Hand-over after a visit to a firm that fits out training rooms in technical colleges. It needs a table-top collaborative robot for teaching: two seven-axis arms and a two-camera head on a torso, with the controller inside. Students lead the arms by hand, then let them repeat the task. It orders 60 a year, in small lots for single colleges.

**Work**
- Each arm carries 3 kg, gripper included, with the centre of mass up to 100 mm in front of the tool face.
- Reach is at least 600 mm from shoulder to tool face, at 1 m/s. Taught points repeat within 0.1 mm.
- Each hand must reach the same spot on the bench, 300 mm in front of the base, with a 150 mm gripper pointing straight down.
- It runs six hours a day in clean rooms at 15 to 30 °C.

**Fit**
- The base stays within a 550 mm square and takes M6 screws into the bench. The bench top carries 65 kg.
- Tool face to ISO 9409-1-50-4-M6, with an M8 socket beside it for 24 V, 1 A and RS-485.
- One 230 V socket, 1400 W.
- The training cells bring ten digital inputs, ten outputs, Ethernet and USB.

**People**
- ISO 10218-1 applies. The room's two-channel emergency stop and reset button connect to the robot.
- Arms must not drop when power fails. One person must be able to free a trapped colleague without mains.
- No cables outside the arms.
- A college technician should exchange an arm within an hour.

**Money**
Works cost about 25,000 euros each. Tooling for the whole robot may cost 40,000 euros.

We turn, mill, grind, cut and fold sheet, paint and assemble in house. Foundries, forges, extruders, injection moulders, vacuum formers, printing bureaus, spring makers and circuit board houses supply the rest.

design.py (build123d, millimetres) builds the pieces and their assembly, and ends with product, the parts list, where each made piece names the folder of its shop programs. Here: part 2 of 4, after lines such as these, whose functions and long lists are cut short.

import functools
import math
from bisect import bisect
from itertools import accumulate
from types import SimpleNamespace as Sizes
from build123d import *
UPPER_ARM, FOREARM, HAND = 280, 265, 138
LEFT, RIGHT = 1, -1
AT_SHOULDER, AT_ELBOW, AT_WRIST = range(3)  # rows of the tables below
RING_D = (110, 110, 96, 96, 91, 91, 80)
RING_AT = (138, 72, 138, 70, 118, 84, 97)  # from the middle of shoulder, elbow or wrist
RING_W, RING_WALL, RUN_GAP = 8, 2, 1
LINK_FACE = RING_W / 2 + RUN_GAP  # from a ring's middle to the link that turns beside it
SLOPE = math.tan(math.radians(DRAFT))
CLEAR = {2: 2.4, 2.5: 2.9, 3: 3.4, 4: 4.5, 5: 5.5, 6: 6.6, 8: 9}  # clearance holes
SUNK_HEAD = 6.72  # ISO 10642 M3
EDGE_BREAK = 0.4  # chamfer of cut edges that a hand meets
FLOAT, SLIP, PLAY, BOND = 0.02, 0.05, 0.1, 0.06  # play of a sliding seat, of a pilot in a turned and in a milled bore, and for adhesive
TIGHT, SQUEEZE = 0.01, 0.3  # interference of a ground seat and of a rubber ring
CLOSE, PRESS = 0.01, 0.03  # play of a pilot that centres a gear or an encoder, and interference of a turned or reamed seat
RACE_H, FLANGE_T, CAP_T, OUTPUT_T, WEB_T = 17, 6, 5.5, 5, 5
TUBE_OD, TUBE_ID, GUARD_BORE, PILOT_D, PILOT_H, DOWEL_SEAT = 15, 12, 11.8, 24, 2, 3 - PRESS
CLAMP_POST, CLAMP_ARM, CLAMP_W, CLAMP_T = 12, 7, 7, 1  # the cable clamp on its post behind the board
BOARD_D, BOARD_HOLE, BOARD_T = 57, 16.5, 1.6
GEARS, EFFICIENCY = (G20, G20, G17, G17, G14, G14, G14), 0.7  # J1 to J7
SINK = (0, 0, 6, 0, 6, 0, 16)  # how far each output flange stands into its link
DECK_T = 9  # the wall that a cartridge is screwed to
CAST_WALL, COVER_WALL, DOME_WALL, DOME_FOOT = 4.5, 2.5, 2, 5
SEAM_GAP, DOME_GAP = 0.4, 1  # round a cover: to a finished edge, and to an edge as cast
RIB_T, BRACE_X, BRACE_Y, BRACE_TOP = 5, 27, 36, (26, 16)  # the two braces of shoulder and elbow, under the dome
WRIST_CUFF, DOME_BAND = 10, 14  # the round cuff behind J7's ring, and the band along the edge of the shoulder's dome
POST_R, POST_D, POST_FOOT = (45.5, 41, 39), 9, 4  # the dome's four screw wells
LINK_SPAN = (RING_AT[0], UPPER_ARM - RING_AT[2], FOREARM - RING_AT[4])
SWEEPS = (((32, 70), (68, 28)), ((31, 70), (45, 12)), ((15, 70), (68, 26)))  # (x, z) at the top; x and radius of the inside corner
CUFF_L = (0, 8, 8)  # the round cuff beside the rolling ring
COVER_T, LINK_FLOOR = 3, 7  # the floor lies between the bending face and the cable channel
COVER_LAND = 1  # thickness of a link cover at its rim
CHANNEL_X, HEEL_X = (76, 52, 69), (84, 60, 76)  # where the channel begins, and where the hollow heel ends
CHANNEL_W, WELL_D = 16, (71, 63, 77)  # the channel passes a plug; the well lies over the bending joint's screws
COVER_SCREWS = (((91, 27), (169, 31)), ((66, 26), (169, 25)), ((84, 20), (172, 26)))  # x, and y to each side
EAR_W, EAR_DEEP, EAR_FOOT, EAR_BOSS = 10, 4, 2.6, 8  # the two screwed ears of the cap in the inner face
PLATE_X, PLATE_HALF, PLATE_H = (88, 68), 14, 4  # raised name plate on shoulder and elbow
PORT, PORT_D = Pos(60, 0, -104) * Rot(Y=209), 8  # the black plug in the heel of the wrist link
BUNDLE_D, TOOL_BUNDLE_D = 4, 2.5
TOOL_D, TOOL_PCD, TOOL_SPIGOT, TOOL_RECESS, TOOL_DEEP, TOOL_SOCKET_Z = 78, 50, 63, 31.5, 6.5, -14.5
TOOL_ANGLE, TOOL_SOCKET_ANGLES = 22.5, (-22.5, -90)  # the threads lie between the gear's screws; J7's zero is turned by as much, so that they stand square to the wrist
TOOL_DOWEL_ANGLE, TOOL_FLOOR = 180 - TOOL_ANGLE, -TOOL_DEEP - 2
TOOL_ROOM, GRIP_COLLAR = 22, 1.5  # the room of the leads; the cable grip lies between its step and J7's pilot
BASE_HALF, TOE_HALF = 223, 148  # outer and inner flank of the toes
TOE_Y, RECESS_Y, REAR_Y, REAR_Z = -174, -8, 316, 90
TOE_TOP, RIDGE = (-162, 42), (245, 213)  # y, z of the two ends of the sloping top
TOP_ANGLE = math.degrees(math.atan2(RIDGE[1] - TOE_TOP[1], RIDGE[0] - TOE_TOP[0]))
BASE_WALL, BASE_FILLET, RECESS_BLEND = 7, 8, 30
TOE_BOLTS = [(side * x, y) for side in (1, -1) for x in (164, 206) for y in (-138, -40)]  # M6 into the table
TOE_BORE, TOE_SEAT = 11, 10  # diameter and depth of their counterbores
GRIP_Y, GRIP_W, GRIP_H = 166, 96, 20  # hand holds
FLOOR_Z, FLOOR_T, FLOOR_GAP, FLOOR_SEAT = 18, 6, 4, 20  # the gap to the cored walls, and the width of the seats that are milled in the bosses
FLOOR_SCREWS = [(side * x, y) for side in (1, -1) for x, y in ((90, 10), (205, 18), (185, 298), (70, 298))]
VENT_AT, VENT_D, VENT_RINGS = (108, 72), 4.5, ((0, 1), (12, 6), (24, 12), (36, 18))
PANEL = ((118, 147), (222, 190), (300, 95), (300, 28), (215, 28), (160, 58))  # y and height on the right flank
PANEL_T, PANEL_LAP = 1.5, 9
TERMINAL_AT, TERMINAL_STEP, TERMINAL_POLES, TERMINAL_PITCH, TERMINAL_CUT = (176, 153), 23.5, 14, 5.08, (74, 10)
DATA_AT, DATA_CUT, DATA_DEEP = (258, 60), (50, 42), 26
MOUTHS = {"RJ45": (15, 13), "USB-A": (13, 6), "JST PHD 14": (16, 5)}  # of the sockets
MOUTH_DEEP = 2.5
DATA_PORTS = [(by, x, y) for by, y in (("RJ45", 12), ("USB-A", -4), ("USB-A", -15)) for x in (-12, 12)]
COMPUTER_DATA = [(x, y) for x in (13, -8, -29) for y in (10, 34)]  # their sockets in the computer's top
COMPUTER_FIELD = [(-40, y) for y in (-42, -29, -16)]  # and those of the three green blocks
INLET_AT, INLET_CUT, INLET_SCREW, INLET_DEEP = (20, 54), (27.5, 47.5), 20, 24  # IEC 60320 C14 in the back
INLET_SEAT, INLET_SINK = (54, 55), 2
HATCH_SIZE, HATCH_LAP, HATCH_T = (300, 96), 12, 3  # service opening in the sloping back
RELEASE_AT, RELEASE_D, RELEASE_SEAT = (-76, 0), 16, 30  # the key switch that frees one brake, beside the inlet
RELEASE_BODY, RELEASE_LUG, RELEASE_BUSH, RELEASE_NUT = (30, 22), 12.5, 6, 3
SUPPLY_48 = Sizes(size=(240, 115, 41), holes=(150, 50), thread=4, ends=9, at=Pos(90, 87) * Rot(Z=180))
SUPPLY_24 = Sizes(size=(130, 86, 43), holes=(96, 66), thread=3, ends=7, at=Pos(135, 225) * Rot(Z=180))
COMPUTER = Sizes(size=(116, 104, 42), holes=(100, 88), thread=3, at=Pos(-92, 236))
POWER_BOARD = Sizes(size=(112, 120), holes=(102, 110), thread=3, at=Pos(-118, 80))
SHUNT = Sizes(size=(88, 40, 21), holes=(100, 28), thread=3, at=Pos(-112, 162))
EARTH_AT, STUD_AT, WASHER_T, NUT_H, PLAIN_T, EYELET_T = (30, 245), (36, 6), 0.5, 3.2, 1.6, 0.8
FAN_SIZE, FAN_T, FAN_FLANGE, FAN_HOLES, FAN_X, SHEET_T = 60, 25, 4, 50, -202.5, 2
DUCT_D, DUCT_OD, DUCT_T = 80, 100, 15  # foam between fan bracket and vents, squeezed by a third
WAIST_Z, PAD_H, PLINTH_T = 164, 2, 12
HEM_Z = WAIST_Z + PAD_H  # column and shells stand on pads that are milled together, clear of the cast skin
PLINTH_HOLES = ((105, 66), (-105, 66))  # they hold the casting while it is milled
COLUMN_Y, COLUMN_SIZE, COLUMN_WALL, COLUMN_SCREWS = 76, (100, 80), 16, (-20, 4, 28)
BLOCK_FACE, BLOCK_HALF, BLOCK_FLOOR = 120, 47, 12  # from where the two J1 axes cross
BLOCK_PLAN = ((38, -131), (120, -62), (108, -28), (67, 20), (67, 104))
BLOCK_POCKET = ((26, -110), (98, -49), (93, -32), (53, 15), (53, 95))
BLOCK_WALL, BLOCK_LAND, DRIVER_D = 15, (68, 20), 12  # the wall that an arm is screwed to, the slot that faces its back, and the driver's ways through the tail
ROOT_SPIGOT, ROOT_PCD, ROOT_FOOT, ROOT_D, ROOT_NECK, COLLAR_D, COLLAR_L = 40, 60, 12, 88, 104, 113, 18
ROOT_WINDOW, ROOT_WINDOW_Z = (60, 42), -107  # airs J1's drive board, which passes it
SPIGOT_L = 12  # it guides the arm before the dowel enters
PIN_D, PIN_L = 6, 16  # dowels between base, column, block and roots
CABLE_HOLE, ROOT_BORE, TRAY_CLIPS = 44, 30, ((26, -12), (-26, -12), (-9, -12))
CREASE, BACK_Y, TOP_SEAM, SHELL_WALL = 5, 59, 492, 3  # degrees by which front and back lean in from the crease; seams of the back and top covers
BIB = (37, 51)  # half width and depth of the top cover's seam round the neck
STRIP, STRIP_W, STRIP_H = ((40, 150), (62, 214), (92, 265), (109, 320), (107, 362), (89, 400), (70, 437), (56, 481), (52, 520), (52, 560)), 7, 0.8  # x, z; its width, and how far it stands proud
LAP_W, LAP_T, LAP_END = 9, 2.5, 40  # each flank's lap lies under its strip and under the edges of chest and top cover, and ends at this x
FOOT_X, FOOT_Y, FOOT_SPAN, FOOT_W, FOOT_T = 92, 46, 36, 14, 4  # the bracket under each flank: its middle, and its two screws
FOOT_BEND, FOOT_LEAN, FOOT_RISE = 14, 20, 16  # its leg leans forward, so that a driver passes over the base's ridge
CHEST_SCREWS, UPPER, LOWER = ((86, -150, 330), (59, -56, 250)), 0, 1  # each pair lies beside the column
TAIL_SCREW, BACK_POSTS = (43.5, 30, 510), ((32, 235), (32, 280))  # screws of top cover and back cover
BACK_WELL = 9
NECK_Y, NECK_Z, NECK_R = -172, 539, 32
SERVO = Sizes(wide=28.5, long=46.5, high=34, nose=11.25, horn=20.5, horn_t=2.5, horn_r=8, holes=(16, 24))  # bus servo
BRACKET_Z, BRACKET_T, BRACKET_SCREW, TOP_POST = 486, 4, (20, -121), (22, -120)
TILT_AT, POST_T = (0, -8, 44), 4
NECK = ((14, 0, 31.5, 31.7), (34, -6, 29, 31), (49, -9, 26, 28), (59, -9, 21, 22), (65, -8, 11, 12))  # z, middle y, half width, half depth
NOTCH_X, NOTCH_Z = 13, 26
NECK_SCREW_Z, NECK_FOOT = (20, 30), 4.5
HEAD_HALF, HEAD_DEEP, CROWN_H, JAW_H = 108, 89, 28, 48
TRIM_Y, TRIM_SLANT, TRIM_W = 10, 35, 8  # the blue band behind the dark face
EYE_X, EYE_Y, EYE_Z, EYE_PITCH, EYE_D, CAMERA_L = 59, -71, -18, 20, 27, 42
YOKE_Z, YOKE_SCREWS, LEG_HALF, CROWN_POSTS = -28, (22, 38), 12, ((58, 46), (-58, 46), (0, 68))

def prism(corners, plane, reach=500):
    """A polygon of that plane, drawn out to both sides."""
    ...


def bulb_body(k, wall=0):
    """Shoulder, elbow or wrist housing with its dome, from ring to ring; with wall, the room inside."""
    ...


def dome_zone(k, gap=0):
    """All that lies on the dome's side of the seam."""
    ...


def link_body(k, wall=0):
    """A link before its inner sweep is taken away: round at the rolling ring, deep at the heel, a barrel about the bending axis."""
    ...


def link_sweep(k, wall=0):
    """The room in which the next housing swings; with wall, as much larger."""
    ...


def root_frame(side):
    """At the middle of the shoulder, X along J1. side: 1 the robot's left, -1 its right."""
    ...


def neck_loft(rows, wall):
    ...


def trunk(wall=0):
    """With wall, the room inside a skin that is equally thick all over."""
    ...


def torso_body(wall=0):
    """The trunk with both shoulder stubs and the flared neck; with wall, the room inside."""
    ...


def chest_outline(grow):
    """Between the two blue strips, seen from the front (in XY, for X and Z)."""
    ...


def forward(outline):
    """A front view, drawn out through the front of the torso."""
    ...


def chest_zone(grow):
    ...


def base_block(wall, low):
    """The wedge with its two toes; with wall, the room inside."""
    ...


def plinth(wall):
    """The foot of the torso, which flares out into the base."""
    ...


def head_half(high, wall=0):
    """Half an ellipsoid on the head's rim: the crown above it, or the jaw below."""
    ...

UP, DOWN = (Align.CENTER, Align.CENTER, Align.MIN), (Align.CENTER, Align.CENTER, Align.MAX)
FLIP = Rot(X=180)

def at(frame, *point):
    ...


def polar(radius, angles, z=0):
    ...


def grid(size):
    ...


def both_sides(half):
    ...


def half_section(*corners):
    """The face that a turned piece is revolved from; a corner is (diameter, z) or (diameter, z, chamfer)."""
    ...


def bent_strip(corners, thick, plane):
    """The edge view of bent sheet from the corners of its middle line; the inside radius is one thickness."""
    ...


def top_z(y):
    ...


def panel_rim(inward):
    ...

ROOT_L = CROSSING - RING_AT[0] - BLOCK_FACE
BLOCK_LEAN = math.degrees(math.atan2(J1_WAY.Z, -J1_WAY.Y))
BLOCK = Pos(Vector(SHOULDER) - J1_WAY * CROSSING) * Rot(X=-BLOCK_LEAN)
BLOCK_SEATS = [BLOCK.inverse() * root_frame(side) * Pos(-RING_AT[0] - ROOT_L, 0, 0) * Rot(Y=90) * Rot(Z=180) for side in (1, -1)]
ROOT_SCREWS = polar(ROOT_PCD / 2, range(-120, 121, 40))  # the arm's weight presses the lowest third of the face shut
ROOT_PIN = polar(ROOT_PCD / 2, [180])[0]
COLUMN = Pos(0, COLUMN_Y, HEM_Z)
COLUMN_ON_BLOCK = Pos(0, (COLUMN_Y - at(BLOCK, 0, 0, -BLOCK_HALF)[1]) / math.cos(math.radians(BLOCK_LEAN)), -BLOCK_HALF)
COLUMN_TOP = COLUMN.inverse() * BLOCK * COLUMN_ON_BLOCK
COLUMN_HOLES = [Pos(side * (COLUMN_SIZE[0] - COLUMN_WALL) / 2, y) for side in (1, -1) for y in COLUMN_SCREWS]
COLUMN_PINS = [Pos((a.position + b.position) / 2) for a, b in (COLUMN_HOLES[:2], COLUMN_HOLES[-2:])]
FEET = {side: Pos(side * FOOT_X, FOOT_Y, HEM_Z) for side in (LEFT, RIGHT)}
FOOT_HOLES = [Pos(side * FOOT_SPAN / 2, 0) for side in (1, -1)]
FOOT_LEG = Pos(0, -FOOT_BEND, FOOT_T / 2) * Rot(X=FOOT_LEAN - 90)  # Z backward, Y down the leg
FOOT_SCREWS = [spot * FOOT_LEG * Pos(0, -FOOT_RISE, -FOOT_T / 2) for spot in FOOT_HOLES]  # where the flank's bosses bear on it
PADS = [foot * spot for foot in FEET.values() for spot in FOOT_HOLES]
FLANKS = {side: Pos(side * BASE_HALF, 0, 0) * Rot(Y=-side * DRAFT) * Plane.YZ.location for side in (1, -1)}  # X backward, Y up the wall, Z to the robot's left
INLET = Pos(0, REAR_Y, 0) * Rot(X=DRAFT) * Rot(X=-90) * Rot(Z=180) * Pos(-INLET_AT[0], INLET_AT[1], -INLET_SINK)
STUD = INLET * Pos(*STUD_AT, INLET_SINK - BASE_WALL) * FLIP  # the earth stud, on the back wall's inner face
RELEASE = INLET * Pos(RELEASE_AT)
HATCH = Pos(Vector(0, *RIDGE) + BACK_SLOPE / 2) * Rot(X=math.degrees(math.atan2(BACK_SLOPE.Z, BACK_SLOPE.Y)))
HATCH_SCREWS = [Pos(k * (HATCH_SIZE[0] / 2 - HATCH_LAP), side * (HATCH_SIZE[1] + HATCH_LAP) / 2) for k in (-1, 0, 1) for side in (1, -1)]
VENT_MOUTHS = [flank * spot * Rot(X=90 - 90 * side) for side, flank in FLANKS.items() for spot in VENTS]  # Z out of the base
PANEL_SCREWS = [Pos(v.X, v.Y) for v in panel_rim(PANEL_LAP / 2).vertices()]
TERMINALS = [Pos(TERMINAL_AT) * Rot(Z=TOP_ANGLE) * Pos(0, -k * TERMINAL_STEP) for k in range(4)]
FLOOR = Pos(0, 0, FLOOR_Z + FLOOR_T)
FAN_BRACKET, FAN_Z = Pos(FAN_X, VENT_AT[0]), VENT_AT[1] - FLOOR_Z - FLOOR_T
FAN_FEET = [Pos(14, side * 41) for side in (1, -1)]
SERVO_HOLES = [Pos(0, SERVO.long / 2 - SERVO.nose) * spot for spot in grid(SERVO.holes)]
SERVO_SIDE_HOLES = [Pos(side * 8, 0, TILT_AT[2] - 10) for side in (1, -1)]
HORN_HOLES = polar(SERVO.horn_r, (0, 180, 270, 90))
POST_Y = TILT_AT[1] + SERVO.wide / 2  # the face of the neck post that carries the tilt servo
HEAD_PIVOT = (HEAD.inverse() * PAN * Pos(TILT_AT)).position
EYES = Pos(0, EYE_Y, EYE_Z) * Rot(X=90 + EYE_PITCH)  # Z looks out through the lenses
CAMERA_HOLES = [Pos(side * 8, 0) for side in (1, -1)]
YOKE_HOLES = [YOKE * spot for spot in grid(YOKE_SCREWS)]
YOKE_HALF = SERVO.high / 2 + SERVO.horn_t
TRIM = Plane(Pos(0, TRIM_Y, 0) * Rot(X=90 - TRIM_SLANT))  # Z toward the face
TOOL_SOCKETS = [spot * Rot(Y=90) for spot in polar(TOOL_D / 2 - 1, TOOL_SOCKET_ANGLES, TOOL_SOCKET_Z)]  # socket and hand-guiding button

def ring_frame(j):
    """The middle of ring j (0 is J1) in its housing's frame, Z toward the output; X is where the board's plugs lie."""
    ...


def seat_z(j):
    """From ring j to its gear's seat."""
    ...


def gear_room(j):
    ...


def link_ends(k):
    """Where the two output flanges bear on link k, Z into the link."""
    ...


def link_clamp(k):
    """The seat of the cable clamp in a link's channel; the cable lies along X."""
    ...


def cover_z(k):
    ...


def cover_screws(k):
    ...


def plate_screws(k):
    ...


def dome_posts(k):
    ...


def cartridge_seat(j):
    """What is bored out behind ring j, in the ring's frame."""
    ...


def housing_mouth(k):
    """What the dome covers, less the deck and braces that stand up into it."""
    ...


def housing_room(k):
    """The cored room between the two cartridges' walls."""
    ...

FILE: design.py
def make_housing(k):
    """Casting that carries a bending cartridge (along Z) and a rolling one (along X)."""
    with BuildPart() as housing:
        add(bulb_body(k))
        add(housing_mouth(k), mode=Mode.SUBTRACT)
        add(housing_room(k), mode=Mode.SUBTRACT)
        for j in (2 * k + 1, 2 * k + 2):
            with Locations(ring_frame(j)):
                Cylinder(RING_D[j] / 2 - RING_WALL, RING_W)  # spigot of the blue ring
                add(cartridge_seat(j), mode=Mode.SUBTRACT)
                with Locations(*polar(GEARS[j].pcd / 2, GEARS[j].long, seat_z(j) - FLANGE_T)):
                    Cylinder(3 / 2, DECK_T + 0.5, align=DOWN, mode=Mode.SUBTRACT)
        if k == AT_WRIST:
            with BuildSketch(Plane(ring_frame(6))):
                Circle(RING_D[6] / 2 + 10)
                Circle(RING_D[6] / 2 - 1, mode=Mode.SUBTRACT)
            extrude(amount=-RING_W / 2 - WRIST_CUFF, mode=Mode.SUBTRACT)
        with Locations(*dome_posts(k)):
            Cylinder(5, 80, align=UP, mode=Mode.SUBTRACT)
            Cylinder(3 / 2, 7, align=DOWN, mode=Mode.SUBTRACT)
    return housing.part


def make_dome(k):
    wells = [spot * Solid.make_cylinder(POST_D / 2, 140) for spot in dome_posts(k)]
    with BuildPart() as dome:
        add(bulb_body(k))
        add(dome_zone(k, DOME_GAP), mode=Mode.INTERSECT)
        if k == AT_SHOULDER:
            add(dome_zone(k, DOME_BAND).cut(Pos(-1, 0, 1) * dome_zone(k, DOME_BAND)).split(Plane.YZ.offset(BRACE_X)).cut(bulb_body(k, 0.5)), mode=Mode.SUBTRACT)
        add(bulb_body(k, DOME_WALL).cut(*wells), mode=Mode.SUBTRACT)
        with Locations(*dome_posts(k)):
            Cylinder(CLEAR[3] / 2, 2 * DOME_FOOT + 2, mode=Mode.SUBTRACT)
            with Locations((0, 0, DOME_FOOT)):
                Cylinder(6.4 / 2, 140, align=UP, mode=Mode.SUBTRACT)
    return dome.part


def link_channel(k, depth, stock=0):
    """The narrow cable channel in the solid cheek, with a bay for the clamp and the well; stock: on the well's wall."""
    with BuildSketch() as plan:
        with Locations((CHANNEL_X[k], 0)):
            Rectangle(LINK_SPAN[k] - CHANNEL_X[k], CHANNEL_W, align=(Align.MIN, Align.CENTER))
        with Locations((LINK_SPAN[k], 0)):
            Circle(WELL_D[k] / 2 - stock)
        with Locations((link_clamp(k).position.X - CLAMP_W, 0)):
            RectangleRounded(30, 2 * CLAMP_ARM + 12, 4, align=(Align.MIN, Align.CENTER))
        with Locations(*((x, side * y) for x, y in COVER_SCREWS[k] for side in (1, -1))):
            Circle(5, mode=Mode.SUBTRACT)
    return Solid.extrude(Pos(0, 0, link_clamp(k).position.Z) * plan.face(), (0, 0, -depth))


def cap_d(k):
    return GEARS[2 * k].out_pcd + 9


def cap_ears(k):
    """The seats of the cap's two ears, Z out of the link's inner face."""
    (top_x, top_z), (corner_x, _) = SWEEPS[k]
    face_x = top_x + (corner_x - top_x) * top_z / (top_z + RING_AT[2 * k + 1] + LINK_FACE + 1) - 1
    return [Pos(round(face_x) - EAR_DEEP, side * (cap_d(k) / 2 + 4), 0) * Rot(Y=90) for side in (1, -1)]


def cap_outline(k, gap=0):
    with BuildSketch() as outline:
        Circle(cap_d(k) / 2 - gap)
        SlotCenterToCenter(cap_d(k) + 8, EAR_W - 2 * gap)
    return outline.sketch


@functools.cache
def link_room(k):
    """The hollow heel. A rib on each side of the cable's way ties its inner wall to its outer one, and runs into the solid cheek."""
    web_x, ledge_z, cheek_z, way = LINK_FACE + SINK[2 * k] + WEB_T + 1.5, cover_z(k) + CAST_WALL, -RING_AT[2 * k + 1], CHANNEL_W / 2
    heel = prism([(web_x, ledge_z), (HEEL_X[k], ledge_z), (HEEL_X[k], 22), (web_x, 22)], Plane.XZ)
    rib = [(way, -130), (way, -15), (way + RIB_T, -15), (way + RIB_T, cheek_z), (70, cheek_z), (70, -130)]
    ribs = [prism([(side * y, z) for y, z in rib], Plane.YZ) for side in (1, -1)]
    ears = Solid.make_box(30, 200, EAR_W + 4, Plane((cap_ears(k)[0].position.X - EAR_BOSS, -100, -EAR_W / 2 - 2)))
    return (link_body(k, CAST_WALL) & heel).solid().cut(link_sweep(k, CAST_WALL), ears, *ribs).solids().sort_by(SortBy.VOLUME)[-1]


def make_link(k):
    """Hollow one-sided casting from a rolling joint's output to the next bending joint's output."""
    (roll, bend), ends = GEARS[2 * k:2 * k + 2], link_ends(k)
    with BuildPart() as link:
        add(link_body(k))
        add(link_sweep(k), mode=Mode.SUBTRACT)
        split(bisect_by=Plane.XY.offset(cover_z(k)))
        with Locations(ends[1]):
            Cylinder(RING_D[2 * k + 1] / 2 - 3, 4, align=UP)
        add(link_room(k), mode=Mode.SUBTRACT)
        add(link_channel(k, 30), mode=Mode.SUBTRACT)
        for end, g in zip(ends, (roll, bend)):
            with Locations(end):
                with Locations((0, 0, WEB_T)):  # seat of the screw heads
                    Cylinder((g.out_pcd + 9) / 2, 70, align=UP, mode=Mode.SUBTRACT)
                Cylinder(PILOT_D / 2, 3 * WEB_T, mode=Mode.SUBTRACT)
                Cone(PILOT_D / 2 + 0.5, PILOT_D / 2, 0.5, align=UP, mode=Mode.SUBTRACT)
                with Locations(*polar(g.out_pcd / 2, g.out_long)):
                    Cylinder(CLEAR[3] / 2, WEB_T, align=UP, mode=Mode.SUBTRACT)
                with Locations(*polar(g.dowel_r, g.dowel)):
                    Cylinder(3.1 / 2, WEB_T, align=UP, mode=Mode.SUBTRACT)
        with Locations(*cover_screws(k)):
            Hole(3 / 2, 7)
        with Locations(link_clamp(k)):
            Hole(3 / 2, LINK_FLOOR + 0.5)
        if k == AT_WRIST:
            with Locations(PORT):
                Hole(PORT_D / 2, CAST_WALL + 3)
        if CUFF_L[k]:
            with BuildSketch(Plane.YZ):
                Circle(RING_D[2 * k])
                Circle(RING_D[2 * k] / 2 - 1, mode=Mode.SUBTRACT)
            extrude(amount=LINK_FACE + CUFF_L[k], mode=Mode.SUBTRACT)
        extrude(Plane.YZ.offset(cap_ears(k)[0].position.X) * cap_outline(k), 2 * EAR_DEEP, mode=Mode.SUBTRACT)
        with Locations(*cap_ears(k)):
            Hole(3 / 2, EAR_BOSS + 0.5)
        if SINK[2 * k]:
            with Locations(ends[0]):
                Cylinder(roll.out_od / 2 + 1, SINK[2 * k], align=DOWN, mode=Mode.SUBTRACT)
    return link.part


def make_link_cover(k):
    """It follows the link's curve down to an upright rim."""
    outside = cover_z(k) - COVER_T
    with BuildPart() as cover:
        with Locations((0, 0, -COVER_LAND)):
            add(link_body(k))
        with Locations((LINK_SPAN[k], 0, outside)):
            Box(400, 200, COVER_T - COVER_LAND, align=UP, mode=Mode.INTERSECT)
        extrude(cover.faces().sort_by(Axis.Z)[-1], COVER_LAND)
        if k < len(PLATE_X):  # pad of the name plate, which falls away toward the barrel
            for z, grow, ramp in ((outside, 7, 14), (outside - PLATE_H, 0, 0)):
                with BuildSketch(Plane((PLATE_X[k] - grow / 2, 0, z))):
                    Rectangle(LINK_SPAN[k] + 5 + ramp - PLATE_X[k] + grow / 2, 2 * (PLATE_HALF + grow), align=(Align.MIN, Align.CENTER))
            loft()
            with Locations(*plate_screws(k)):
                Hole(1.8 / 2, 6.2)
        with Locations(*(spot * Pos(0, 0, -COVER_T) * FLIP for spot in cover_screws(k))):
            CounterSinkHole(CLEAR[3] / 2, SUNK_HEAD / 2, counter_sink_angle=90)
    return cover.part


def make_name_plate(k):
    with BuildPart() as plate:
        with BuildSketch(Plane((PLATE_X[k], 0, 0))):
            RectangleRounded(LINK_SPAN[k] + 5 - PLATE_X[k], 2 * PLATE_HALF, 2, align=(Align.MIN, Align.CENTER))
        extrude(amount=1)
        with Locations(*((spot.position.X, spot.position.Y) for spot in plate_screws(k))):
            Hole(2.5 / 2)
    return plate.part


def make_link_cap(k):
    """Lies flush in the link's inner face, over the rolling joint's screws"""
    with BuildPart() as cap:
        with BuildSketch(Plane.YZ):
            Circle(cap_d(k) / 2 - SEAM_GAP)
        extrude(amount=100)
        extrude(Plane.YZ.offset(cap_ears(k)[0].position.X) * cap_outline(k, SEAM_GAP), 2 * EAR_DEEP)
        add(link_sweep(k, CAST_WALL + 1.5), mode=Mode.INTERSECT)
        add(link_sweep(k), mode=Mode.SUBTRACT)
        add(Solid.make_cylinder(cap_d(k) / 2 - DOME_WALL, 100, Plane.YZ).cut(link_sweep(k, COVER_WALL)), mode=Mode.SUBTRACT)
        with Locations(*(spot * Pos(0, 0, EAR_FOOT) for spot in cap_ears(k))):
            CounterSinkHole(CLEAR[3] / 2, SUNK_HEAD / 2, EAR_DEEP, 90)
    return cap.part


def make_blanking_plug():
    with BuildPart() as blank:
        revolve(half_section((0, -CAST_WALL), (PORT_D + SQUEEZE, -CAST_WALL, 0.8), (PORT_D + SQUEEZE, 0), (PORT_D + 3, 0), (PORT_D + 3, 3, 1.2), (0, 3)), Axis.Z)
    return blank.part


def make_cable_clip():
    with BuildPart() as clip:
        Box(12, 14, 1.5, align=UP)
        with BuildSketch(Plane.YZ):
            with Locations((0, 4.5)):
                RectangleRounded(BUNDLE_D + 3, 8, 2)
            with Locations((0, 5)):
                Circle(BUNDLE_D / 2, mode=Mode.SUBTRACT)
        extrude(amount=3, both=True)
    return clip.part


def make_cable_clamp(d):
    """A P-clamp, from the seat of its screw."""
    with BuildPart() as clamp:
        with BuildSketch(Plane.YZ):
            with Locations((-3.5, 0)):
                Rectangle(CLAMP_ARM + 3.5, 2 * CLAMP_T, align=Align.MIN)
            with Locations((CLAMP_ARM, d / 2 + CLAMP_T)):
                Circle(d / 2 + CLAMP_T)
                Circle(d / 2, mode=Mode.SUBTRACT)
        extrude(amount=CLAMP_W / 2, both=True)
        Hole(3.2 / 2)
    return clamp.part


def make_tool_flange():
    """From the tool face down."""
    g, skirt = GEARS[6], RING_AT[6] + LINK_FACE - HAND
    seat = skirt + SINK[6]
    ledge = seat + PILOT_H + GRIP_COLLAR
    with BuildPart() as flange:
        revolve(half_section((0, -TOOL_DEEP), (TOOL_RECESS, -TOOL_DEEP), (TOOL_RECESS, 0, 0.5), (TOOL_SPIGOT - FLOAT, 0, 0.5), (TOOL_SPIGOT - FLOAT, -TOOL_DEEP), (TOOL_D, -TOOL_DEEP, 1.5),
                             (TOOL_D, skirt, 0.4), (TOOL_D - 2 * RING_WALL, skirt), (TOOL_D - 2 * RING_WALL, seat), (PILOT_D, seat, 0.5), (PILOT_D, ledge), (TOOL_ROOM, ledge), (TOOL_ROOM, TOOL_FLOOR), (0, TOOL_FLOOR)), Axis.Z)
        with Locations(*polar(g.out_pcd / 2, g.out_long)):
            CounterBoreHole(CLEAR[3] / 2, 3, -seat - WEB_T)
        with PolarLocations(TOOL_PCD / 2, 4, TOOL_ANGLE):
            Hole(6 / 2, 12)
        with PolarLocations(TOOL_PCD / 2, 1, TOOL_DOWEL_ANGLE):
            Hole(6 / 2, 8)
        with Locations(*polar(g.dowel_r, g.dowel, seat)):
            Hole(3.1 / 2, 5.5)
        with Locations(*TOOL_SOCKETS):
            Cylinder(6, 3, align=UP, mode=Mode.SUBTRACT)
            Cylinder(8 / 2, TOOL_D / 2 - 8, align=DOWN, mode=Mode.SUBTRACT)
    return flange.part


def make_tool_socket():
    with BuildPart() as socket:
        revolve(half_section((0, -7), (8, -7, 0.5), (8, 0), (11, 0), (11, 3, 0.6), (7, 3), (7, 0.5), (0, 0.5)), Axis.Z)
        with PolarLocations(1.7, 4):
            Hole(0.5, 4)
    return socket.part


def make_button(d):
    with BuildPart() as button:
        revolve(half_section((0, 1 - d), (d, 1 - d, 0.5), (d, 0), (d + 3, 0), (d + 3, 1.5, 0.6), (d - 0.6, 1.5), (d - 0.6, 0.8), (d - 1, 0.8), (d - 1, 2.5, 0.5), (0, 2.5)), Axis.Z)
    return button.part


def make_root():
    """The foot of an arm, screwed to the shoulder block from behind. It carries the J1 cartridge; its collar shows between torso and blue ring. From the ring's middle."""
    g, face, seat = GEARS[0], RING_W / 2, seat_z(0) - FLANGE_T
    with BuildPart() as root:
        revolve(half_section((gear_room(0), face, 0.5), (RING_D[0] - 2 * RING_WALL, face, 0.4), (RING_D[0] - 2 * RING_WALL, -face), (COLLAR_D, -face, 1.5), (COLLAR_D, -face - COLLAR_L, 1),
                             (ROOT_NECK, -face - COLLAR_L), (ROOT_NECK, seat - DECK_T - 4), (ROOT_D, seat - DECK_T - 12), (ROOT_D, -ROOT_L, 1), (ROOT_SPIGOT - PLAY, -ROOT_L),
                             (ROOT_SPIGOT - PLAY, -ROOT_L - SPIGOT_L, 1), (ROOT_BORE, -ROOT_L - SPIGOT_L, 1), (ROOT_BORE, ROOT_FOOT - ROOT_L, 1), (g.body, ROOT_FOOT - ROOT_L), (g.body, seat, 0.5), (gear_room(0), seat)), Axis.Z)
        with Locations(*polar(g.pcd / 2, g.long, seat)):
            Hole(3 / 2, DECK_T + 0.5)
        with Locations(*(Pos(0, 0, -ROOT_L) * spot for spot in ROOT_SCREWS)):
            Hole(6 / 2, ROOT_FOOT)
        with Locations(Pos(0, 0, -ROOT_L) * ROOT_PIN):
            Hole((PIN_D + FLOAT) / 2, ROOT_FOOT)
        with BuildSketch(Plane.YZ):
            with Locations((0, ROOT_WINDOW_Z)):
                RectangleRounded(*ROOT_WINDOW, 7)
        extrude(amount=ROOT_D, mode=Mode.SUBTRACT)
    return root.part


# ================================================================ Base and frame
def base_body(stock=0):
    """Wedge, plinth, and the pads of column and shells; stock: on the pads and under the rim."""
    pad = Solid.make_loft([Wire.make_rect(COLUMN_SIZE[0] + 4 - z, COLUMN_SIZE[1] + 4 - z, Plane((0, COLUMN_Y, WAIST_Z + z))) for z in (-1, PAD_H + stock)])
    high = 1 + PAD_H + stock
    return base_block(0, -stock).fuse(plinth(0), pad, *(spot * Pos(0, 0, -1 - PAD_H) * Solid.make_cone(FOOT_W / 2 + 1, FOOT_W / 2 + 1 - high / 2, high) for spot in PADS))


def floor_bosses():
    """Place of each, and the heading of its wall."""
    return [(x, y, 90 if y > GRIP_Y else 270 if abs(x) < TOE_HALF else 0 if x > 0 else 180) for x, y in FLOOR_SCREWS]


def floor_seats():
    """The middle of the seat that is milled across each boss, X along the wall."""
    return [FLOOR * Pos(x, y) * Rot(Z=heading) * Pos(-1.5, 0) * Rot(Z=90) for x, y, heading in floor_bosses()]


def wall_boss(x, y, z, radius, heading):
    """A drafted rib from a screw's place into the wall that lies toward heading."""
    rims = [Wire.make_rect(2 * (r := radius + up * SLOPE) + 10, 2 * r, Plane((5, 0, up))) for up in (0, 250)]
    return Pos(x, y, z) * Rot(Z=heading) * Solid.make_loft([Face(rim).fillet_2d(radius - 1, rim.vertices()).outer_wire() for rim in rims], ruled=True)


def base_room():
    """The cored room with the hand holds and the panel's window."""
    bosses = [wall_boss(x, y, -10, 7, 0 if (x > 0) == (abs(x) > BASE_HALF - 30) else 180) for x, y in TOE_BOLTS]
    bosses += [wall_boss(x, y, FLOOR_Z + FLOOR_T - 2, 5.5, heading) for x, y, heading in floor_bosses()]
    ribs = [prism([(x - 3, 112), (x + 3, 112), (x + 3 + 110 * SLOPE, 222), (x - 3 - 110 * SLOPE, 222)], Plane.XZ) for x in (-60, 60)]
    grips = Solid.make_box(3 * BASE_HALF, GRIP_W, GRIP_H + 3, Plane((-1.5 * BASE_HALF, GRIP_Y - GRIP_W / 2, -3)))
    window = FLANKS[-1] * Solid.extrude(Pos(0, 0, -1) * panel_window(), (0, 0, BASE_WALL + 2))
    rim = Face(Wire.make_rect(*HATCH_SIZE))
    hatch = HATCH * Solid.extrude(Pos(0, 0, 1) * rim.fillet_2d(10, rim.vertices()), (0, 0, -70))
    return base_block(BASE_WALL, -3.5).fuse(plinth(BASE_WALL)).cut(*bosses, *ribs).fuse(grips, window, hatch)


def panel_window():
    rim = Face(panel_rim(PANEL_LAP))
    return rim.fillet_2d(7, rim.vertices())


def make_base():
    with BuildPart() as base:
        add(base_body())
        add(base_room(), mode=Mode.SUBTRACT)
        for x, y in TOE_BOLTS:
            with Locations((x, y, top_z(y) - TOE_SEAT)):
                Cylinder(TOE_BORE / 2, 30, align=UP, mode=Mode.SUBTRACT)
                Cylinder(CLEAR[6] / 2, 100, align=DOWN, mode=Mode.SUBTRACT)
        mouths = base.edges().filter_by(GeomType.ELLIPSE).filter_by(lambda edge: edge.is_closed)
        chamfer(mouths, EDGE_BREAK)
        with Locations(*VENT_MOUTHS):  # those of the left flank let the air out
            CounterSinkHole(VENT_D / 2, VENT_D / 2 + EDGE_BREAK, BASE_WALL + 1, 90)
        with Locations(*(FLANKS[-1] * spot for spot in PANEL_SCREWS), *(HATCH * spot for spot in HATCH_SCREWS), *(INLET * Pos(side * INLET_SCREW, 0) for side in (1, -1))):
            Hole(3 / 2, BASE_WALL + 2)
        with BuildSketch(Plane(INLET)):
            RectangleRounded(*INLET_SEAT, 4.5)
            with Locations(RELEASE_AT):
                Circle(RELEASE_SEAT / 2)
        extrude(amount=INLET_SINK + 1, mode=Mode.SUBTRACT)
        back = base.faces().filter_by(Plane(INLET)).sort_by(Axis.Y)[-1]
        chamfer(back.inner_wires().edges(), EDGE_BREAK)
        with BuildSketch(Plane(INLET)):
            RectangleRounded(*INLET_CUT, 2)
        extrude(amount=BASE_WALL + 1, both=True, mode=Mode.SUBTRACT)
        with Locations(STUD):
            Hole(4 / 2, BASE_WALL + 1)
        with Locations(RELEASE):
            Hole((RELEASE_D + 0.5) / 2, BASE_WALL)
            with Locations((RELEASE_LUG, 0)):
                Hole(3.2 / 2, BASE_WALL)
        with BuildSketch(*(Plane(seat) for seat in floor_seats())):
            SlotCenterToCenter(14, FLOOR_SEAT)
        extrude(amount=-3, mode=Mode.SUBTRACT)
        with Locations(*(FLOOR * Pos(spot) for spot in FLOOR_SCREWS)):
            Cylinder(4 / 2, 12, align=UP, mode=Mode.SUBTRACT)
        with Locations(COLUMN):
            Hole(CABLE_HOLE / 2, 20)
            with Locations(*COLUMN_HOLES):
                Hole(CLEAR[8] / 2, 20)
            with Locations(*COLUMN_PINS):
                Hole((PIN_D - PRESS) / 2, 20)
        with Locations(*PADS):
            Hole(4 / 2, 11)
        with Locations(*((x, y, WAIST_Z) for x, y in PLINTH_HOLES)):
            Hole(CLEAR[4] / 2, PLINTH_T + 1)
    return base.part


def floor_holes():
    """Place and diameter of the floor plate's clearance holes, then of its threads."""
    clear = [(Pos(spot), CLEAR[4]) for spot in FLOOR_SCREWS] + [(unit.at * spot, CLEAR[unit.thread]) for unit in (SUPPLY_48, SUPPLY_24, COMPUTER) for spot in grid(unit.holes)]
    tapped = [(POWER_BOARD.at * spot, 3) for spot in grid(POWER_BOARD.holes)] + [(SHUNT.at * spot, 3) for spot in grid(SHUNT.holes)[::3]] + [(FAN_BRACKET * spot, 3) for spot in FAN_FEET]
    return clear, tapped + [(Pos(EARTH_AT), 4)]


def make_floor_plate():
    with BuildPart() as plate:
        with BuildSketch(Plane((0, (RECESS_Y + REAR_Y) / 2, 0))):
            RectangleRounded(2 * (BASE_HALF - BASE_WALL - FLOOR_GAP), REAR_Y - RECESS_Y - 2 * (BASE_WALL + FLOOR_GAP), 6)
        extrude(amount=FLOOR_T)
        chamfer(plate.faces().filter_by(Plane.XY).edges(), EDGE_BREAK)
        for spot, d in sum(floor_holes(), []):
            with Locations(spot):
                Hole(d / 2)
    return plate.part


def make_panel():
    with BuildPart() as panel:
        with BuildSketch() as plan:
            Polygon(*PANEL[::-1], align=None)
            fillet(plan.vertices(), 5)
            with Locations(*TERMINALS):
                Rectangle(*TERMINAL_CUT, mode=Mode.SUBTRACT)
            with Locations(DATA_AT):
                Rectangle(*DATA_CUT, mode=Mode.SUBTRACT)
            with Locations(*PANEL_SCREWS):
                Circle(CLEAR[3] / 2, mode=Mode.SUBTRACT)
        extrude(amount=PANEL_T)
    return panel.part


def make_hatch():
    with BuildPart() as hatch:
        with BuildSketch():
            RectangleRounded(*(size + 2 * HATCH_LAP for size in HATCH_SIZE), HATCH_LAP)
            with Locations(*HATCH_SCREWS):
                Circle(CLEAR[3] / 2, mode=Mode.SUBTRACT)
        extrude(amount=HATCH_T)
    return hatch.part


def make_fan_bracket():
    half = SHEET_T / 2
    with BuildPart() as bracket:
        extrude(bent_strip([(22, half), (-half, half), (-half, FAN_Z + DUCT_OD / 2)], SHEET_T, Plane.XZ), DUCT_OD / 2, both=True)
        with Locations(*FAN_FEET):
            Hole(CLEAR[3] / 2, 5)
        with Locations(Pos(0, 0, FAN_Z) * Rot(Y=90)):
            Hole(FAN_SIZE / 2 - 1.5, 5)
            with Locations(*grid((FAN_HOLES, FAN_HOLES))):
                Hole(CLEAR[4] / 2, 5)
    return bracket.part


def make_fan_duct():
    with BuildPart() as duct:
        with BuildSketch():
            Circle(DUCT_OD / 2)
            Circle(DUCT_D / 2, mode=Mode.SUBTRACT)
            split(bisect_by=Plane.YZ.offset(0.5 - FAN_Z))
        extrude(amount=DUCT_T)
    return duct.part


def column_posts():
    """Where the back cover's posts bear on the column, Z backward."""
    return [Pos(side * x, COLUMN_Y + COLUMN_SIZE[1] / 2, z) * Rot(X=-90) for x, z in BACK_POSTS for side in (1, -1)]


def make_column():
    with BuildPart() as column:
        with BuildSketch():
            Rectangle(*COLUMN_SIZE)
            Rectangle(*(size - 2 * COLUMN_WALL for size in COLUMN_SIZE), mode=Mode.SUBTRACT)
        extrude(amount=200)
        split(bisect_by=Plane(COLUMN_TOP), keep=Keep.BOTTOM)
        with Locations(Location(), COLUMN_TOP):
            with Locations(*COLUMN_HOLES):
                Hole(8 / 2, 22)
        for end, size in ((Location(), PIN_D + FLOAT), (COLUMN_TOP, PIN_D - PRESS)):
            with Locations(*(end * spot for spot in COLUMN_PINS)):
                Hole(size / 2, PIN_L / 2 + 2)
        with Locations(*(COLUMN.inverse() * spot for spot in column_posts())):
            Hole(4 / 2, COLUMN_WALL + 0.5)
    return column.part


@functools.cache
def block_casting(stock=0):
    """An open tray with drafted walls, high under the arms and low over the column; stock: on its underside and top."""
    def drafted(plan, low, high, way):
        rim = Wire.make_polygon(both_sides(plan))
        rims = [rim.offset_2d(way * (z + BLOCK_HALF + 4) * SLOPE, kind=Kind.INTERSECTION) for z in (low, high)]
        return Solid.make_loft([Pos(0, 0, z) * Face(r).fillet_2d(6, r.vertices()).outer_wire() for z, r in zip((low, high), rims)], ruled=True)

    tail = prism([(-50, BLOCK_HALF + 10), (120, -20), (120, BLOCK_HALF + 10)], Plane.YZ)
    return drafted(BLOCK_PLAN, -BLOCK_HALF - stock, BLOCK_HALF + stock, -1).cut(drafted(BLOCK_POCKET, BLOCK_FLOOR + 1 - BLOCK_HALF, BLOCK_HALF + 10, 1), tail).solid()


def block_lands():
    """The middle of the slot behind each arm's wall, X along the wall: its flank bears the heads of the arm's screws."""
    ways = [Plane(seat).z_dir for seat in BLOCK_SEATS]
    return [Pos(0, 0, BLOCK_FLOOR - BLOCK_HALF) * Rot(Z=math.degrees(math.atan2(-way.X, way.Y))) * Pos(0, BLOCK_FACE - BLOCK_WALL - BLOCK_LAND[1] / 2) for way in ways]

def make_shoulder_block():
    with BuildPart() as block:
        add(block_casting())
        with Locations(*BLOCK_SEATS):
            Box(160, 160, 20, align=UP, mode=Mode.SUBTRACT)
            CounterSinkHole(ROOT_SPIGOT / 2, ROOT_SPIGOT / 2 + 0.6, BLOCK_WALL + 1, 90)
            with Locations(*ROOT_SCREWS):
                Hole(CLEAR[6] / 2, BLOCK_WALL + 1)
                with Locations((0, 0, -BLOCK_FACE)):  # screw and driver come straight in from the open back
                    Cylinder(DRIVER_D / 2, 150, align=DOWN, mode=Mode.SUBTRACT)
            with Locations(ROOT_PIN):
                Hole((PIN_D - PRESS) / 2, BLOCK_WALL + 1)
        with BuildSketch(*(Plane(land) for land in block_lands())):
            SlotCenterToCenter(*BLOCK_LAND)
        extrude(amount=2 * BLOCK_HALF, mode=Mode.SUBTRACT)
        with Locations(COLUMN_ON_BLOCK * Pos(0, 0, BLOCK_FLOOR)):
            Hole(CABLE_HOLE / 2, 20)
            with Locations(*COLUMN_HOLES):
                Hole(CLEAR[8] / 2, 20)
                Cylinder(8, 4, align=UP, mode=Mode.SUBTRACT)
            with Locations(*COLUMN_PINS):
                Hole((PIN_D + FLOAT) / 2, 20)
        with Locations(*((side * BRACKET_SCREW[0], BRACKET_SCREW[1], BLOCK_HALF) for side in (1, -1))):
            Hole(5 / 2, 16)
    return block.part


def bracket_line():
    """Middle line (y, z) of the neck bracket: up along the shoulder block's top, then level."""
    _, y, z = at(BLOCK, 0, BRACKET_SCREW[1] + 12, BLOCK_HALF + BRACKET_T / 2)
    level = BRACKET_Z + BRACKET_T / 2
    return [(y, z), (y - (level - z) / math.tan(math.radians(BLOCK_LEAN)), level), (NECK_Y - SERVO.nose, level)]


def make_neck_bracket():
    with BuildPart() as bracket:
        extrude(bent_strip(bracket_line(), BRACKET_T, Plane.YZ), 30, both=True)
        with Locations(*((side * (SERVO.wide / 2 + 20), NECK_Y, BRACKET_Z) for side in (1, -1))):  # the head's cables pass beside the servo
            Box(40, 84, 20, mode=Mode.SUBTRACT)
        with Locations(*(BLOCK * Pos(side * BRACKET_SCREW[0], BRACKET_SCREW[1], BLOCK_HALF) for side in (1, -1))):
            Hole(CLEAR[5] / 2, 10)
        with Locations(*(Pos(0, NECK_Y, BRACKET_Z) * spot for spot in SERVO_HOLES)):
            Hole(CLEAR[2.5] / 2, 10)
        with Locations(*((side * TOP_POST[0], TOP_POST[1], BRACKET_Z) for side in (1, -1))):
            Hole(3 / 2, 10)
    return bracket.part


# ================================================================ Torso shells
def top_outline(gap):
    """Round the neck, and all above it, seen from the front."""
    with BuildSketch() as outline:
        with Locations((0, TOP_SEAM + gap)):
            Ellipse(BIB[0] - gap, BIB[1])
            Rectangle(200, 80, align=(Align.CENTER, Align.MIN))
    return outline.face()


def chest_face():
    return chest_outline(-STRIP_W / 2 - SEAM_GAP).cut(top_outline(0)).face().split(Plane.XZ.offset(-HEM_Z), Keep.BOTTOM)


def make_chest():
    with BuildPart() as chest:
        add(trunk().cut(trunk(SHELL_WALL)))
        add(forward(chest_face()), mode=Mode.INTERSECT)
    return chest.part


def chest_screw(side, row):
    """Where a lug of the chest bears on the flank's ear, Z backward."""
    x, y, z = CHEST_SCREWS[row]
    return Pos(side * x, y, z) * Rot(X=-90)


def make_foot_bracket():
    """An angle on the base's pads, to which a flank is screwed through the open back"""
    _, y, z = (FOOT_LEG * Pos(0, -FOOT_RISE - 8)).position
    with BuildPart() as bracket:
        extrude(bent_strip([(8, FOOT_T / 2), (-FOOT_BEND, FOOT_T / 2), (y, z)], FOOT_T, Plane.YZ), FOOT_SPAN / 2 + 8, both=True)
        with Locations(*FOOT_HOLES):
            Hole(CLEAR[4] / 2, FOOT_T + 1)
        with Locations(*FOOT_SCREWS):
            Hole(CLEAR[5] / 2, FOOT_T + 1)  # wide, to set the seams
    return bracket.part


def make_lug(side, row):
    """A block bonded into the chest, for a screw that is reached through the open back"""
    with BuildPart() as lug:
        with Locations(chest_screw(side, row)):
            Box(FOOT_W, 20, 50, align=DOWN)
            Hole(3.4 / 2, 14)
        add(trunk(SHELL_WALL + BOND), mode=Mode.INTERSECT)
    return lug.part


def top_posts():
    """Two on the neck bracket, and one on each flank."""
    return [Pos(side * x, y, z) for x, y, z in ((*TOP_POST, BRACKET_Z + BRACKET_T), TAIL_SCREW) for side in (1, -1)]


def make_top_cover():
    """The flared neck, and the panel behind it."""
    posts = top_posts()
    with BuildPart() as cover:
        add(torso_body().cut(torso_body(SHELL_WALL)))
        split(bisect_by=Plane.XZ.offset(-BACK_Y))
        with Locations((0, 0, -SHELL_WALL)):  # so that it lifts out between the strips
            add(chest_zone(-STRIP_W / 2 - SEAM_GAP), mode=Mode.INTERSECT)
        add(forward(top_outline(SEAM_GAP)), mode=Mode.INTERSECT)
        add([(spot * Solid.make_cylinder(POST_D / 2, 70) & torso_body(SHELL_WALL / 2)).solid() for spot in posts])
        with Locations(*posts):
            Cylinder(CLEAR[3] / 2, 2 * POST_FOOT + 2, mode=Mode.SUBTRACT)
            with Locations((0, 0, POST_FOOT)):
                Cylinder(6.4 / 2, 70, align=UP, mode=Mode.SUBTRACT)
    return cover.part


def flank_ears():
    """Two feet, and the ears that chest and top cover are screwed to"""
    _, y, z = TAIL_SCREW
    tail = Pos(0, y) * prism([(0, z), (0, z - 10), (120, z - 18), (120, z)], Plane.XZ, FOOT_W / 2)
    breast = [chest_screw(LEFT, row) * prism([(-7, 0), (-7, FOOT_T), (7, FOOT_T), (90, 26), (90, 0)], Plane.XZ, 10) for row in (UPPER, LOWER)]
    feet = [FEET[LEFT] * spot * prism(both_sides([(FOOT_W / 2, 0), (FOOT_W / 2, -45)]), Plane.XZ, FOOT_W / 2) for spot in FOOT_SCREWS]
    return [*feet, tail, *breast]


@functools.cache
def make_left_flank():
    lap = chest_zone(LAP_W).cut(trunk(SHELL_WALL + LAP_T))
    with BuildPart() as flank:
        add(torso_body())
        with Locations((LAP_END, BACK_Y, HEM_Z)):
            Box(300, 400, 500, align=(Align.MIN, Align.MAX, Align.MIN), mode=Mode.INTERSECT)
        add(torso_body(SHELL_WALL).cut(lap.cut(chest_zone(-LAP_W)), *flank_ears()), mode=Mode.SUBTRACT)
        add(chest_zone(STRIP_W / 2 + PLAY).cut(trunk(SHELL_WALL + BOND)), mode=Mode.SUBTRACT)
        with Locations(*(FEET[LEFT] * spot for spot in FOOT_SCREWS)):
            Hole(3.4 / 2, 13)
        with Locations(chest_screw(LEFT, UPPER), chest_screw(LEFT, LOWER)):
            Hole(CLEAR[5] / 2, FOOT_T + 1)  # wide, to set the seams
        with Locations(TAIL_SCREW):
            Hole(2.3 / 2, 10)
            Cylinder(POST_D / 2 + 0.6, 40, align=UP, mode=Mode.SUBTRACT)
        with Locations(root_frame(1) * ring_frame(0)):  # the root's collar hides the gap
            Cylinder(ROOT_NECK / 2 + 2, 30, align=DOWN, mode=Mode.SUBTRACT)
    return flank.part


def make_right_flank():
    with BuildPart() as flank:
        add(make_left_flank().mirror(Plane.YZ))
    return flank.part


@functools.cache
def make_left_strip():
    with BuildPart() as strip:
        add(chest_zone(STRIP_W / 2).cut(chest_zone(-STRIP_W / 2)).solids().sort_by(Axis.X)[-1])
        with Locations((0, BACK_Y, HEM_Z)):
            Box(300, 400, 500, align=(Align.MIN, Align.MAX, Align.MIN), mode=Mode.INTERSECT)
        add(trunk(-STRIP_H), mode=Mode.INTERSECT)
        add(trunk(SHELL_WALL), mode=Mode.SUBTRACT)
    return strip.part


def make_right_strip():
    with BuildPart() as strip:
        add(make_left_strip().mirror(Plane.YZ))
    return strip.part


def back_hem():
    """The plane of the back cover's lower edge, over the base's sloping top."""
    return Plane(Pos(0, *TOE_TOP) * Rot(X=TOP_ANGLE)).offset(PAD_H)


def make_back_cover():
    with BuildPart() as cover:
        add(trunk().cut(trunk(SHELL_WALL)))
        with Locations((0, BACK_Y + SEAM_GAP, HEM_Z)):
            Box(400, 300, 500, align=(Align.CENTER, Align.MIN, Align.MIN), mode=Mode.INTERSECT)
        split(bisect_by=back_hem())
        with Locations(*column_posts()):
            Cylinder(BACK_WELL / 2, 200, align=UP, mode=Mode.SUBTRACT)
    return cover.part


def make_back_bracket():
    """Four screw wells joined by webs, bonded into the back cover"""
    (x, low), (_, high) = BACK_POSTS
    with BuildPart() as bracket:
        with Locations(*column_posts()):
            Cylinder(BACK_WELL / 2 + 3.5, 200, align=UP)
        with BuildSketch(Plane(column_posts()[0]).offset(50)):
            with Locations((-x, (low - high) / 2)):
                Rectangle(2 * x + SHELL_WALL, high - low + SHELL_WALL)
                Rectangle(2 * x - SHELL_WALL, high - low - SHELL_WALL, mode=Mode.SUBTRACT)
        extrude(amount=140)
        add(trunk(SHELL_WALL + BOND), mode=Mode.INTERSECT)
        with Locations(*column_posts()):
            Hole(CLEAR[5] / 2, 2 * POST_FOOT)
            with Locations((0, 0, POST_FOOT)):
                Cylinder(BACK_WELL / 2, 200, align=UP, mode=Mode.SUBTRACT)
    return bracket.part


# ================================================================ Neck and head
def post_line():
    return [(-15, POST_T / 2), (POST_Y + POST_T / 2, POST_T / 2), (POST_Y + POST_T / 2, TILT_AT[2] - 4)]


def make_neck_post():
    """An angle from the pan servo's horn up behind the tilt servo"""
    with BuildPart() as post:
        extrude(bent_strip(post_line(), POST_T, Plane.YZ), 14, both=True)
        with Locations(*HORN_HOLES[:3]):
            Hole(CLEAR[2] / 2, 5)
        with Locations(*(Pos(0, POST_Y) * spot * Rot(X=90) for spot in SERVO_SIDE_HOLES)):
            Hole(CLEAR[2.5] / 2, 5)
        with Locations(*neck_screws()):
            Hole(3 / 2, 5)
    return post.part


def neck_screws():
    return [Pos(0, POST_Y + POST_T, z) * Rot(X=-90) for z in NECK_SCREW_Z]


def make_neck():
    """The sleeve that pans, with a notch on each side for the head's legs."""
    room = [*NECK[:-1], (NECK[-1][0] - COVER_WALL, NECK[-1][1], NECK[-1][2] + 4, NECK[-1][3] + 4)]
    with BuildPart() as neck:
        add(neck_loft(NECK, 0))
        add(neck_loft(room, COVER_WALL).cut(*(spot * Solid.make_cylinder(POST_D / 2, 40) for spot in neck_screws())), mode=Mode.SUBTRACT)
        for side in (1, -1):
            with BuildSketch(Plane.YZ.offset(side * NOTCH_X)):
                with Locations((TILT_AT[1], NOTCH_Z)):
                    Polygon((-15, 0), (15, 0), (20, 45), (-36, 45), align=None)
            extrude(amount=side * 30, mode=Mode.SUBTRACT)
        with Locations((0, POST_Y + 6, TILT_AT[2] + 6)):  # the head's cables leave here
            Cylinder(6.5, 30, align=UP, mode=Mode.SUBTRACT)
        with Locations(*neck_screws()):
            Cylinder(CLEAR[3] / 2, 2 * NECK_FOOT + 2, mode=Mode.SUBTRACT)
            with Locations((0, 0, NECK_FOOT)):
                Cylinder(6.4 / 2, 40, align=UP, mode=Mode.SUBTRACT)
    return neck.part


def make_head_leg():
    """An angle from the jaw's posts down to the tilt servo's horn"""
    x, low = YOKE_HALF + SHEET_T / 2, HEAD_PIVOT.Z - YOKE_Z
    with BuildPart() as leg:
        extrude(bent_strip([(YOKE_SCREWS[0] / 2, SHEET_T / 2), (x, SHEET_T / 2), (x, low)], SHEET_T, Plane.XZ), LEG_HALF, both=True)
        with Locations((YOKE_SCREWS[0] / 2, 0)):
            Box(9, YOKE_SCREWS[1] + 9, SHEET_T, align=UP)
        with Locations(*grid(YOKE_SCREWS)[:2]):
            Hole(3.2 / 2, 3)
        with Locations(Pos(x, 0, low) * Rot(Y=90)):
            Cylinder(LEG_HALF, SHEET_T)
            with Locations(*HORN_HOLES):
                Hole(CLEAR[2] / 2, 3)
    return leg.part


def make_camera_bar():
    level, (_, y, z) = YOKE_Z + 1.5 * SHEET_T, (EYES * Pos(0, 7, -CAMERA_L - SHEET_T / 2)).position
    line = [(HEAD_PIVOT.Y + YOKE_SCREWS[1] / 2 + 5, level), (y + (z - level) * math.tan(math.radians(EYE_PITCH)), level), (y, z)]
    with BuildPart() as bar:
        extrude(bent_strip(line, SHEET_T, Plane.YZ), YOKE_SCREWS[0] / 2 + 4.5, both=True)
        with Locations(EYES * Pos(0, 0, -CAMERA_L)):
            Box(2 * EYE_X + 26, 14, SHEET_T, align=DOWN)
            with Locations(*(Pos(side * EYE_X, 0) * spot for side in (1, -1) for spot in CAMERA_HOLES)):
                Hole(CLEAR[2] / 2, 3)
        with Locations(*YOKE_HOLES):
            Hole(3.2 / 2, 5)
    return bar.part


def make_face():
    with BuildPart() as face:
        add(head_half(-JAW_H))
        add(head_half(-JAW_H, COVER_WALL), mode=Mode.SUBTRACT)
        split(bisect_by=TRIM.offset(TRIM_W / 2))
        with Locations(*(EYES * Pos(side * EYE_X, 0) for side in (1, -1))):
            Hole(EYE_D / 2 + 0.3, 24)
    return face.part


def make_head_trim():
    with BuildPart() as trim:
        add(head_half(-JAW_H))
        add(head_half(-JAW_H, COVER_WALL), mode=Mode.SUBTRACT)
        with Locations(TRIM):
            Box(300, 300, TRIM_W, mode=Mode.INTERSECT)
    return trim.part


def make_jaw():
    """The white underside of the head behind the trim"""
    posts = [Solid.make_cylinder(POST_D / 2, 60, Plane(spot * Pos(0, 0, -60))) for spot in (*YOKE_HOLES, *(Pos(x, y, 1) for x, y in CROWN_POSTS))]
    with BuildPart() as jaw:
        add(head_half(-JAW_H))
        add(head_half(-JAW_H, COVER_WALL).cut(*posts), mode=Mode.SUBTRACT)
        split(bisect_by=TRIM.offset(-TRIM_W / 2), keep=Keep.BOTTOM)
        with Locations((0, HEAD_PIVOT.Y, -JAW_H)):
            with BuildSketch(Plane((0, HEAD_PIVOT.Y + 6, -JAW_H))):  # cable slot
                SlotOverall(34, 12, 90)
            with Locations(*((side * (YOKE_HALF + SHEET_T / 2), 0) for side in (1, -1))):
                Box(SHEET_T + 1, 25, 30, mode=Mode.SUBTRACT)
        extrude(amount=15, mode=Mode.SUBTRACT)
        with Locations(*YOKE_HOLES):
            Hole(2.3 / 2, 10)
        with Locations(*((x, y, -POST_FOOT) for x, y in CROWN_POSTS)):
            Cylinder(3.2 / 2, 10, align=UP, mode=Mode.SUBTRACT)
            Cylinder(6.4 / 2, 60, align=DOWN, mode=Mode.SUBTRACT)
    return jaw.part


def make_crown():
    with BuildPart() as crown:
        add(head_half(CROWN_H))
        add(head_half(CROWN_H, COVER_WALL).cut(*(Solid.make_cylinder(POST_D / 2, 60, Plane((x, y, -1))) for x, y in CROWN_POSTS)), mode=Mode.SUBTRACT)
        with Locations(*CROWN_POSTS):
            Hole(2.3 / 2, 10.5)
    return crown.part


# ================================================================ Bought units of head and base
def make_servo():
    """From the face under its horn; the case runs toward +Y."""
    with BuildPart() as servo:
        with BuildSketch(Plane((0, SERVO.long / 2 - SERVO.nose, 0))):
            RectangleRounded(SERVO.wide, SERVO.long, 4)
        extrude(amount=-SERVO.high)
        with Locations(*servo_threads()):
            Hole(2.5 / 2, 5)
    return servo.part


def servo_threads():
    """Four in its underside and two in one flank, Z outward."""
    return [*(Pos(0, 0, -SERVO.high) * spot * FLIP for spot in SERVO_HOLES), *(Pos(SERVO.wide / 2, 10, side * 8 - SERVO.high / 2) * Rot(Y=90) for side in (1, -1))]


def make_servo_horn():
    with BuildPart() as horn:
        Cylinder(SERVO.horn / 2, SERVO.horn_t - 0.1, align=DOWN)
        with Locations(*HORN_HOLES):
            Hole(2 / 2)
    return horn.part


def make_camera():
    """From the rim of its lens."""
    with BuildPart() as camera:
        revolve(half_section((0, -2), (EYE_D - 8, -3), (EYE_D - 4, 0), (EYE_D, 0, 1), (EYE_D, 10 - CAMERA_L), (0, 10 - CAMERA_L)), Axis.Z)
        with BuildSketch(Plane.XY.offset(-CAMERA_L)):
            RectangleRounded(24, 24, 3)
        extrude(amount=10)
        with Locations(*(Pos(0, 0, -CAMERA_L) * spot for spot in CAMERA_HOLES)):
            Hole(2 / 2, 4)
    return camera.part


def make_terminal_block():
    """Snaps through the panel; the plug with its wire entries stands outside, toward -Z, and a 5.08 mm header looks inward."""
    long, wide = TERMINAL_CUT
    with BuildPart() as block:
        Box(long + 6, 17, 7, align=DOWN)
        Box(TERMINAL_POLES * TERMINAL_PITCH + 1, 14, 16, align=DOWN)
        Box(long - 0.2, wide - 0.2, 11, align=UP)
        add(prism(both_sides([(long / 2 + 0.5, PANEL_T + 0.05), (long / 2 - 0.2, 6)]), Plane.XZ, 3))
        with Locations((0, 0, -16)):
            with GridLocations(TERMINAL_PITCH, 6, TERMINAL_POLES, 2):
                Box(3.2, 3.2, 8, mode=Mode.SUBTRACT)
        with Locations((0, 0, 11)):
            Box(TERMINAL_POLES * TERMINAL_PITCH + 0.5, wide - 2, 8, align=DOWN, mode=Mode.SUBTRACT)
    return block.part


def make_data_sockets():
    """Two RJ45 and four USB couplers in a frame that snaps through the panel."""
    long, wide = DATA_CUT
    with BuildPart() as frame:
        Box(long + 6, wide + 6, 2, align=DOWN)
        Box(long - 0.2, wide - 0.2, DATA_DEEP, align=UP)
        add(prism(both_sides([(long / 2 + 0.5, PANEL_T + 0.05), (long / 2 - 0.2, 6)]), Plane.XZ, 6))
        for by, x, y in DATA_PORTS:
            with Locations((x, y, -2)):
                Box(*MOUTHS[by], 13, align=UP, mode=Mode.SUBTRACT)
            with Locations((x, y, DATA_DEEP)):
                Box(*MOUTHS[by], MOUTH_DEEP, align=DOWN, mode=Mode.SUBTRACT)
    return frame.part


def make_rescue_switch():
    """From the seat of its nut. A lug keeps the body from turning; the key is drawn out, as it is while the robot works."""
    (body, long), wall = RELEASE_BODY, INLET_SINK - BASE_WALL
    with BuildPart() as switch:
        revolve(half_section((0, wall - long), (body, wall - long, 1), (body, wall), (RELEASE_D, wall), (RELEASE_D, RELEASE_BUSH, 0.6), (0, RELEASE_BUSH)), Axis.Z)
        with Locations((RELEASE_LUG, 0, wall)):
            Cylinder(3 / 2, 4, align=UP)
        with Locations((0, 0, RELEASE_BUSH)):
            Box(2, 8, 14, align=DOWN, mode=Mode.SUBTRACT)
    return switch.part


def make_inlet():
    with BuildPart() as inlet:
        with BuildSketch():
            RectangleRounded(31, 51.5, 3)
            SlotOverall(50, 10)
        extrude(amount=3)
        with BuildSketch():
            RectangleRounded(INLET_CUT[0] - 0.5, INLET_CUT[1] - 0.5, 2.2)
        extrude(amount=-INLET_DEEP)
        with Locations((0, -13.5, 3)):
            Box(24, 16, 16, align=DOWN, mode=Mode.SUBTRACT)
            with Locations((-7, -2, -2), (7, -2, -2), (0, 2, -1)):
                Box(2, 4, 16, align=DOWN)
        with Locations((0, 14, 3)):
            Box(19, 13, 5, rotation=(9, 0, 0))
        with Locations((0, 0.3, 3)):  # fuse drawer
            Box(24, 8, 1)
        with Locations((INLET_SCREW, 0, 3), (-INLET_SCREW, 0, 3)):
            CounterSinkHole(CLEAR[3] / 2, SUNK_HEAD / 2, 4, 90)
    return inlet.part


def make_supply(unit):
    long, wide, high = unit.size
    with BuildPart() as supply:
        Box(*unit.size, align=UP)
        with Locations((long / 2, 0, 8)):
            Box(34, wide, high, align=UP, mode=Mode.SUBTRACT)
        with Locations((long / 2 - 8, 0, 8)):  # row of screw terminals
            Box(12, unit.ends * 9.5, 8, align=UP)
            with GridLocations(0, 9.5, 1, unit.ends + 1):
                Box(12, 1.2, 13, align=UP)
        with Locations((-10, 0, high)):
            with GridLocations(8, 0, int(long / 12), 1):
                Box(3, wide - 24, 2, mode=Mode.SUBTRACT)
        with Locations(*grid(unit.holes)):
            Hole(unit.thread / 2, 5)
    return supply.part


def make_computer():
    long, wide, high = COMPUTER.size
    with BuildPart() as computer:
        Box(*COMPUTER.size, align=UP)
        with Locations((14, -wide / 4, high)):
            with GridLocations(7, 0, 12, 1):
                Box(4, wide / 2, 14, mode=Mode.SUBTRACT)
        for by, spot in [*zip((by for by, _, _ in DATA_PORTS), COMPUTER_DATA), *(("JST PHD 14", spot) for spot in COMPUTER_FIELD)]:
            with Locations((*spot, high)):
                Box(*MOUTHS[by], MOUTH_DEEP, align=DOWN, mode=Mode.SUBTRACT)
        with Locations(*grid(COMPUTER.holes)):
            Hole(COMPUTER.thread / 2, 5)
    return computer.part


def make_power_board():
    with BuildPart() as board:
        with BuildSketch():
            Rectangle(*POWER_BOARD.size)
            with Locations(*grid(POWER_BOARD.holes)):
                Circle(3.2 / 2, mode=Mode.SUBTRACT)
        extrude(amount=BOARD_T)
    return board.part


def make_shunt():
    with BuildPart() as shunt:
        Box(*SHUNT.size, align=UP)
        Box(SHUNT.holes[0] + 10, SHUNT.size[1], 2, align=UP)
        with Locations(*grid(SHUNT.holes)[::3]):
            Hole(3.2 / 2)
    return shunt.part
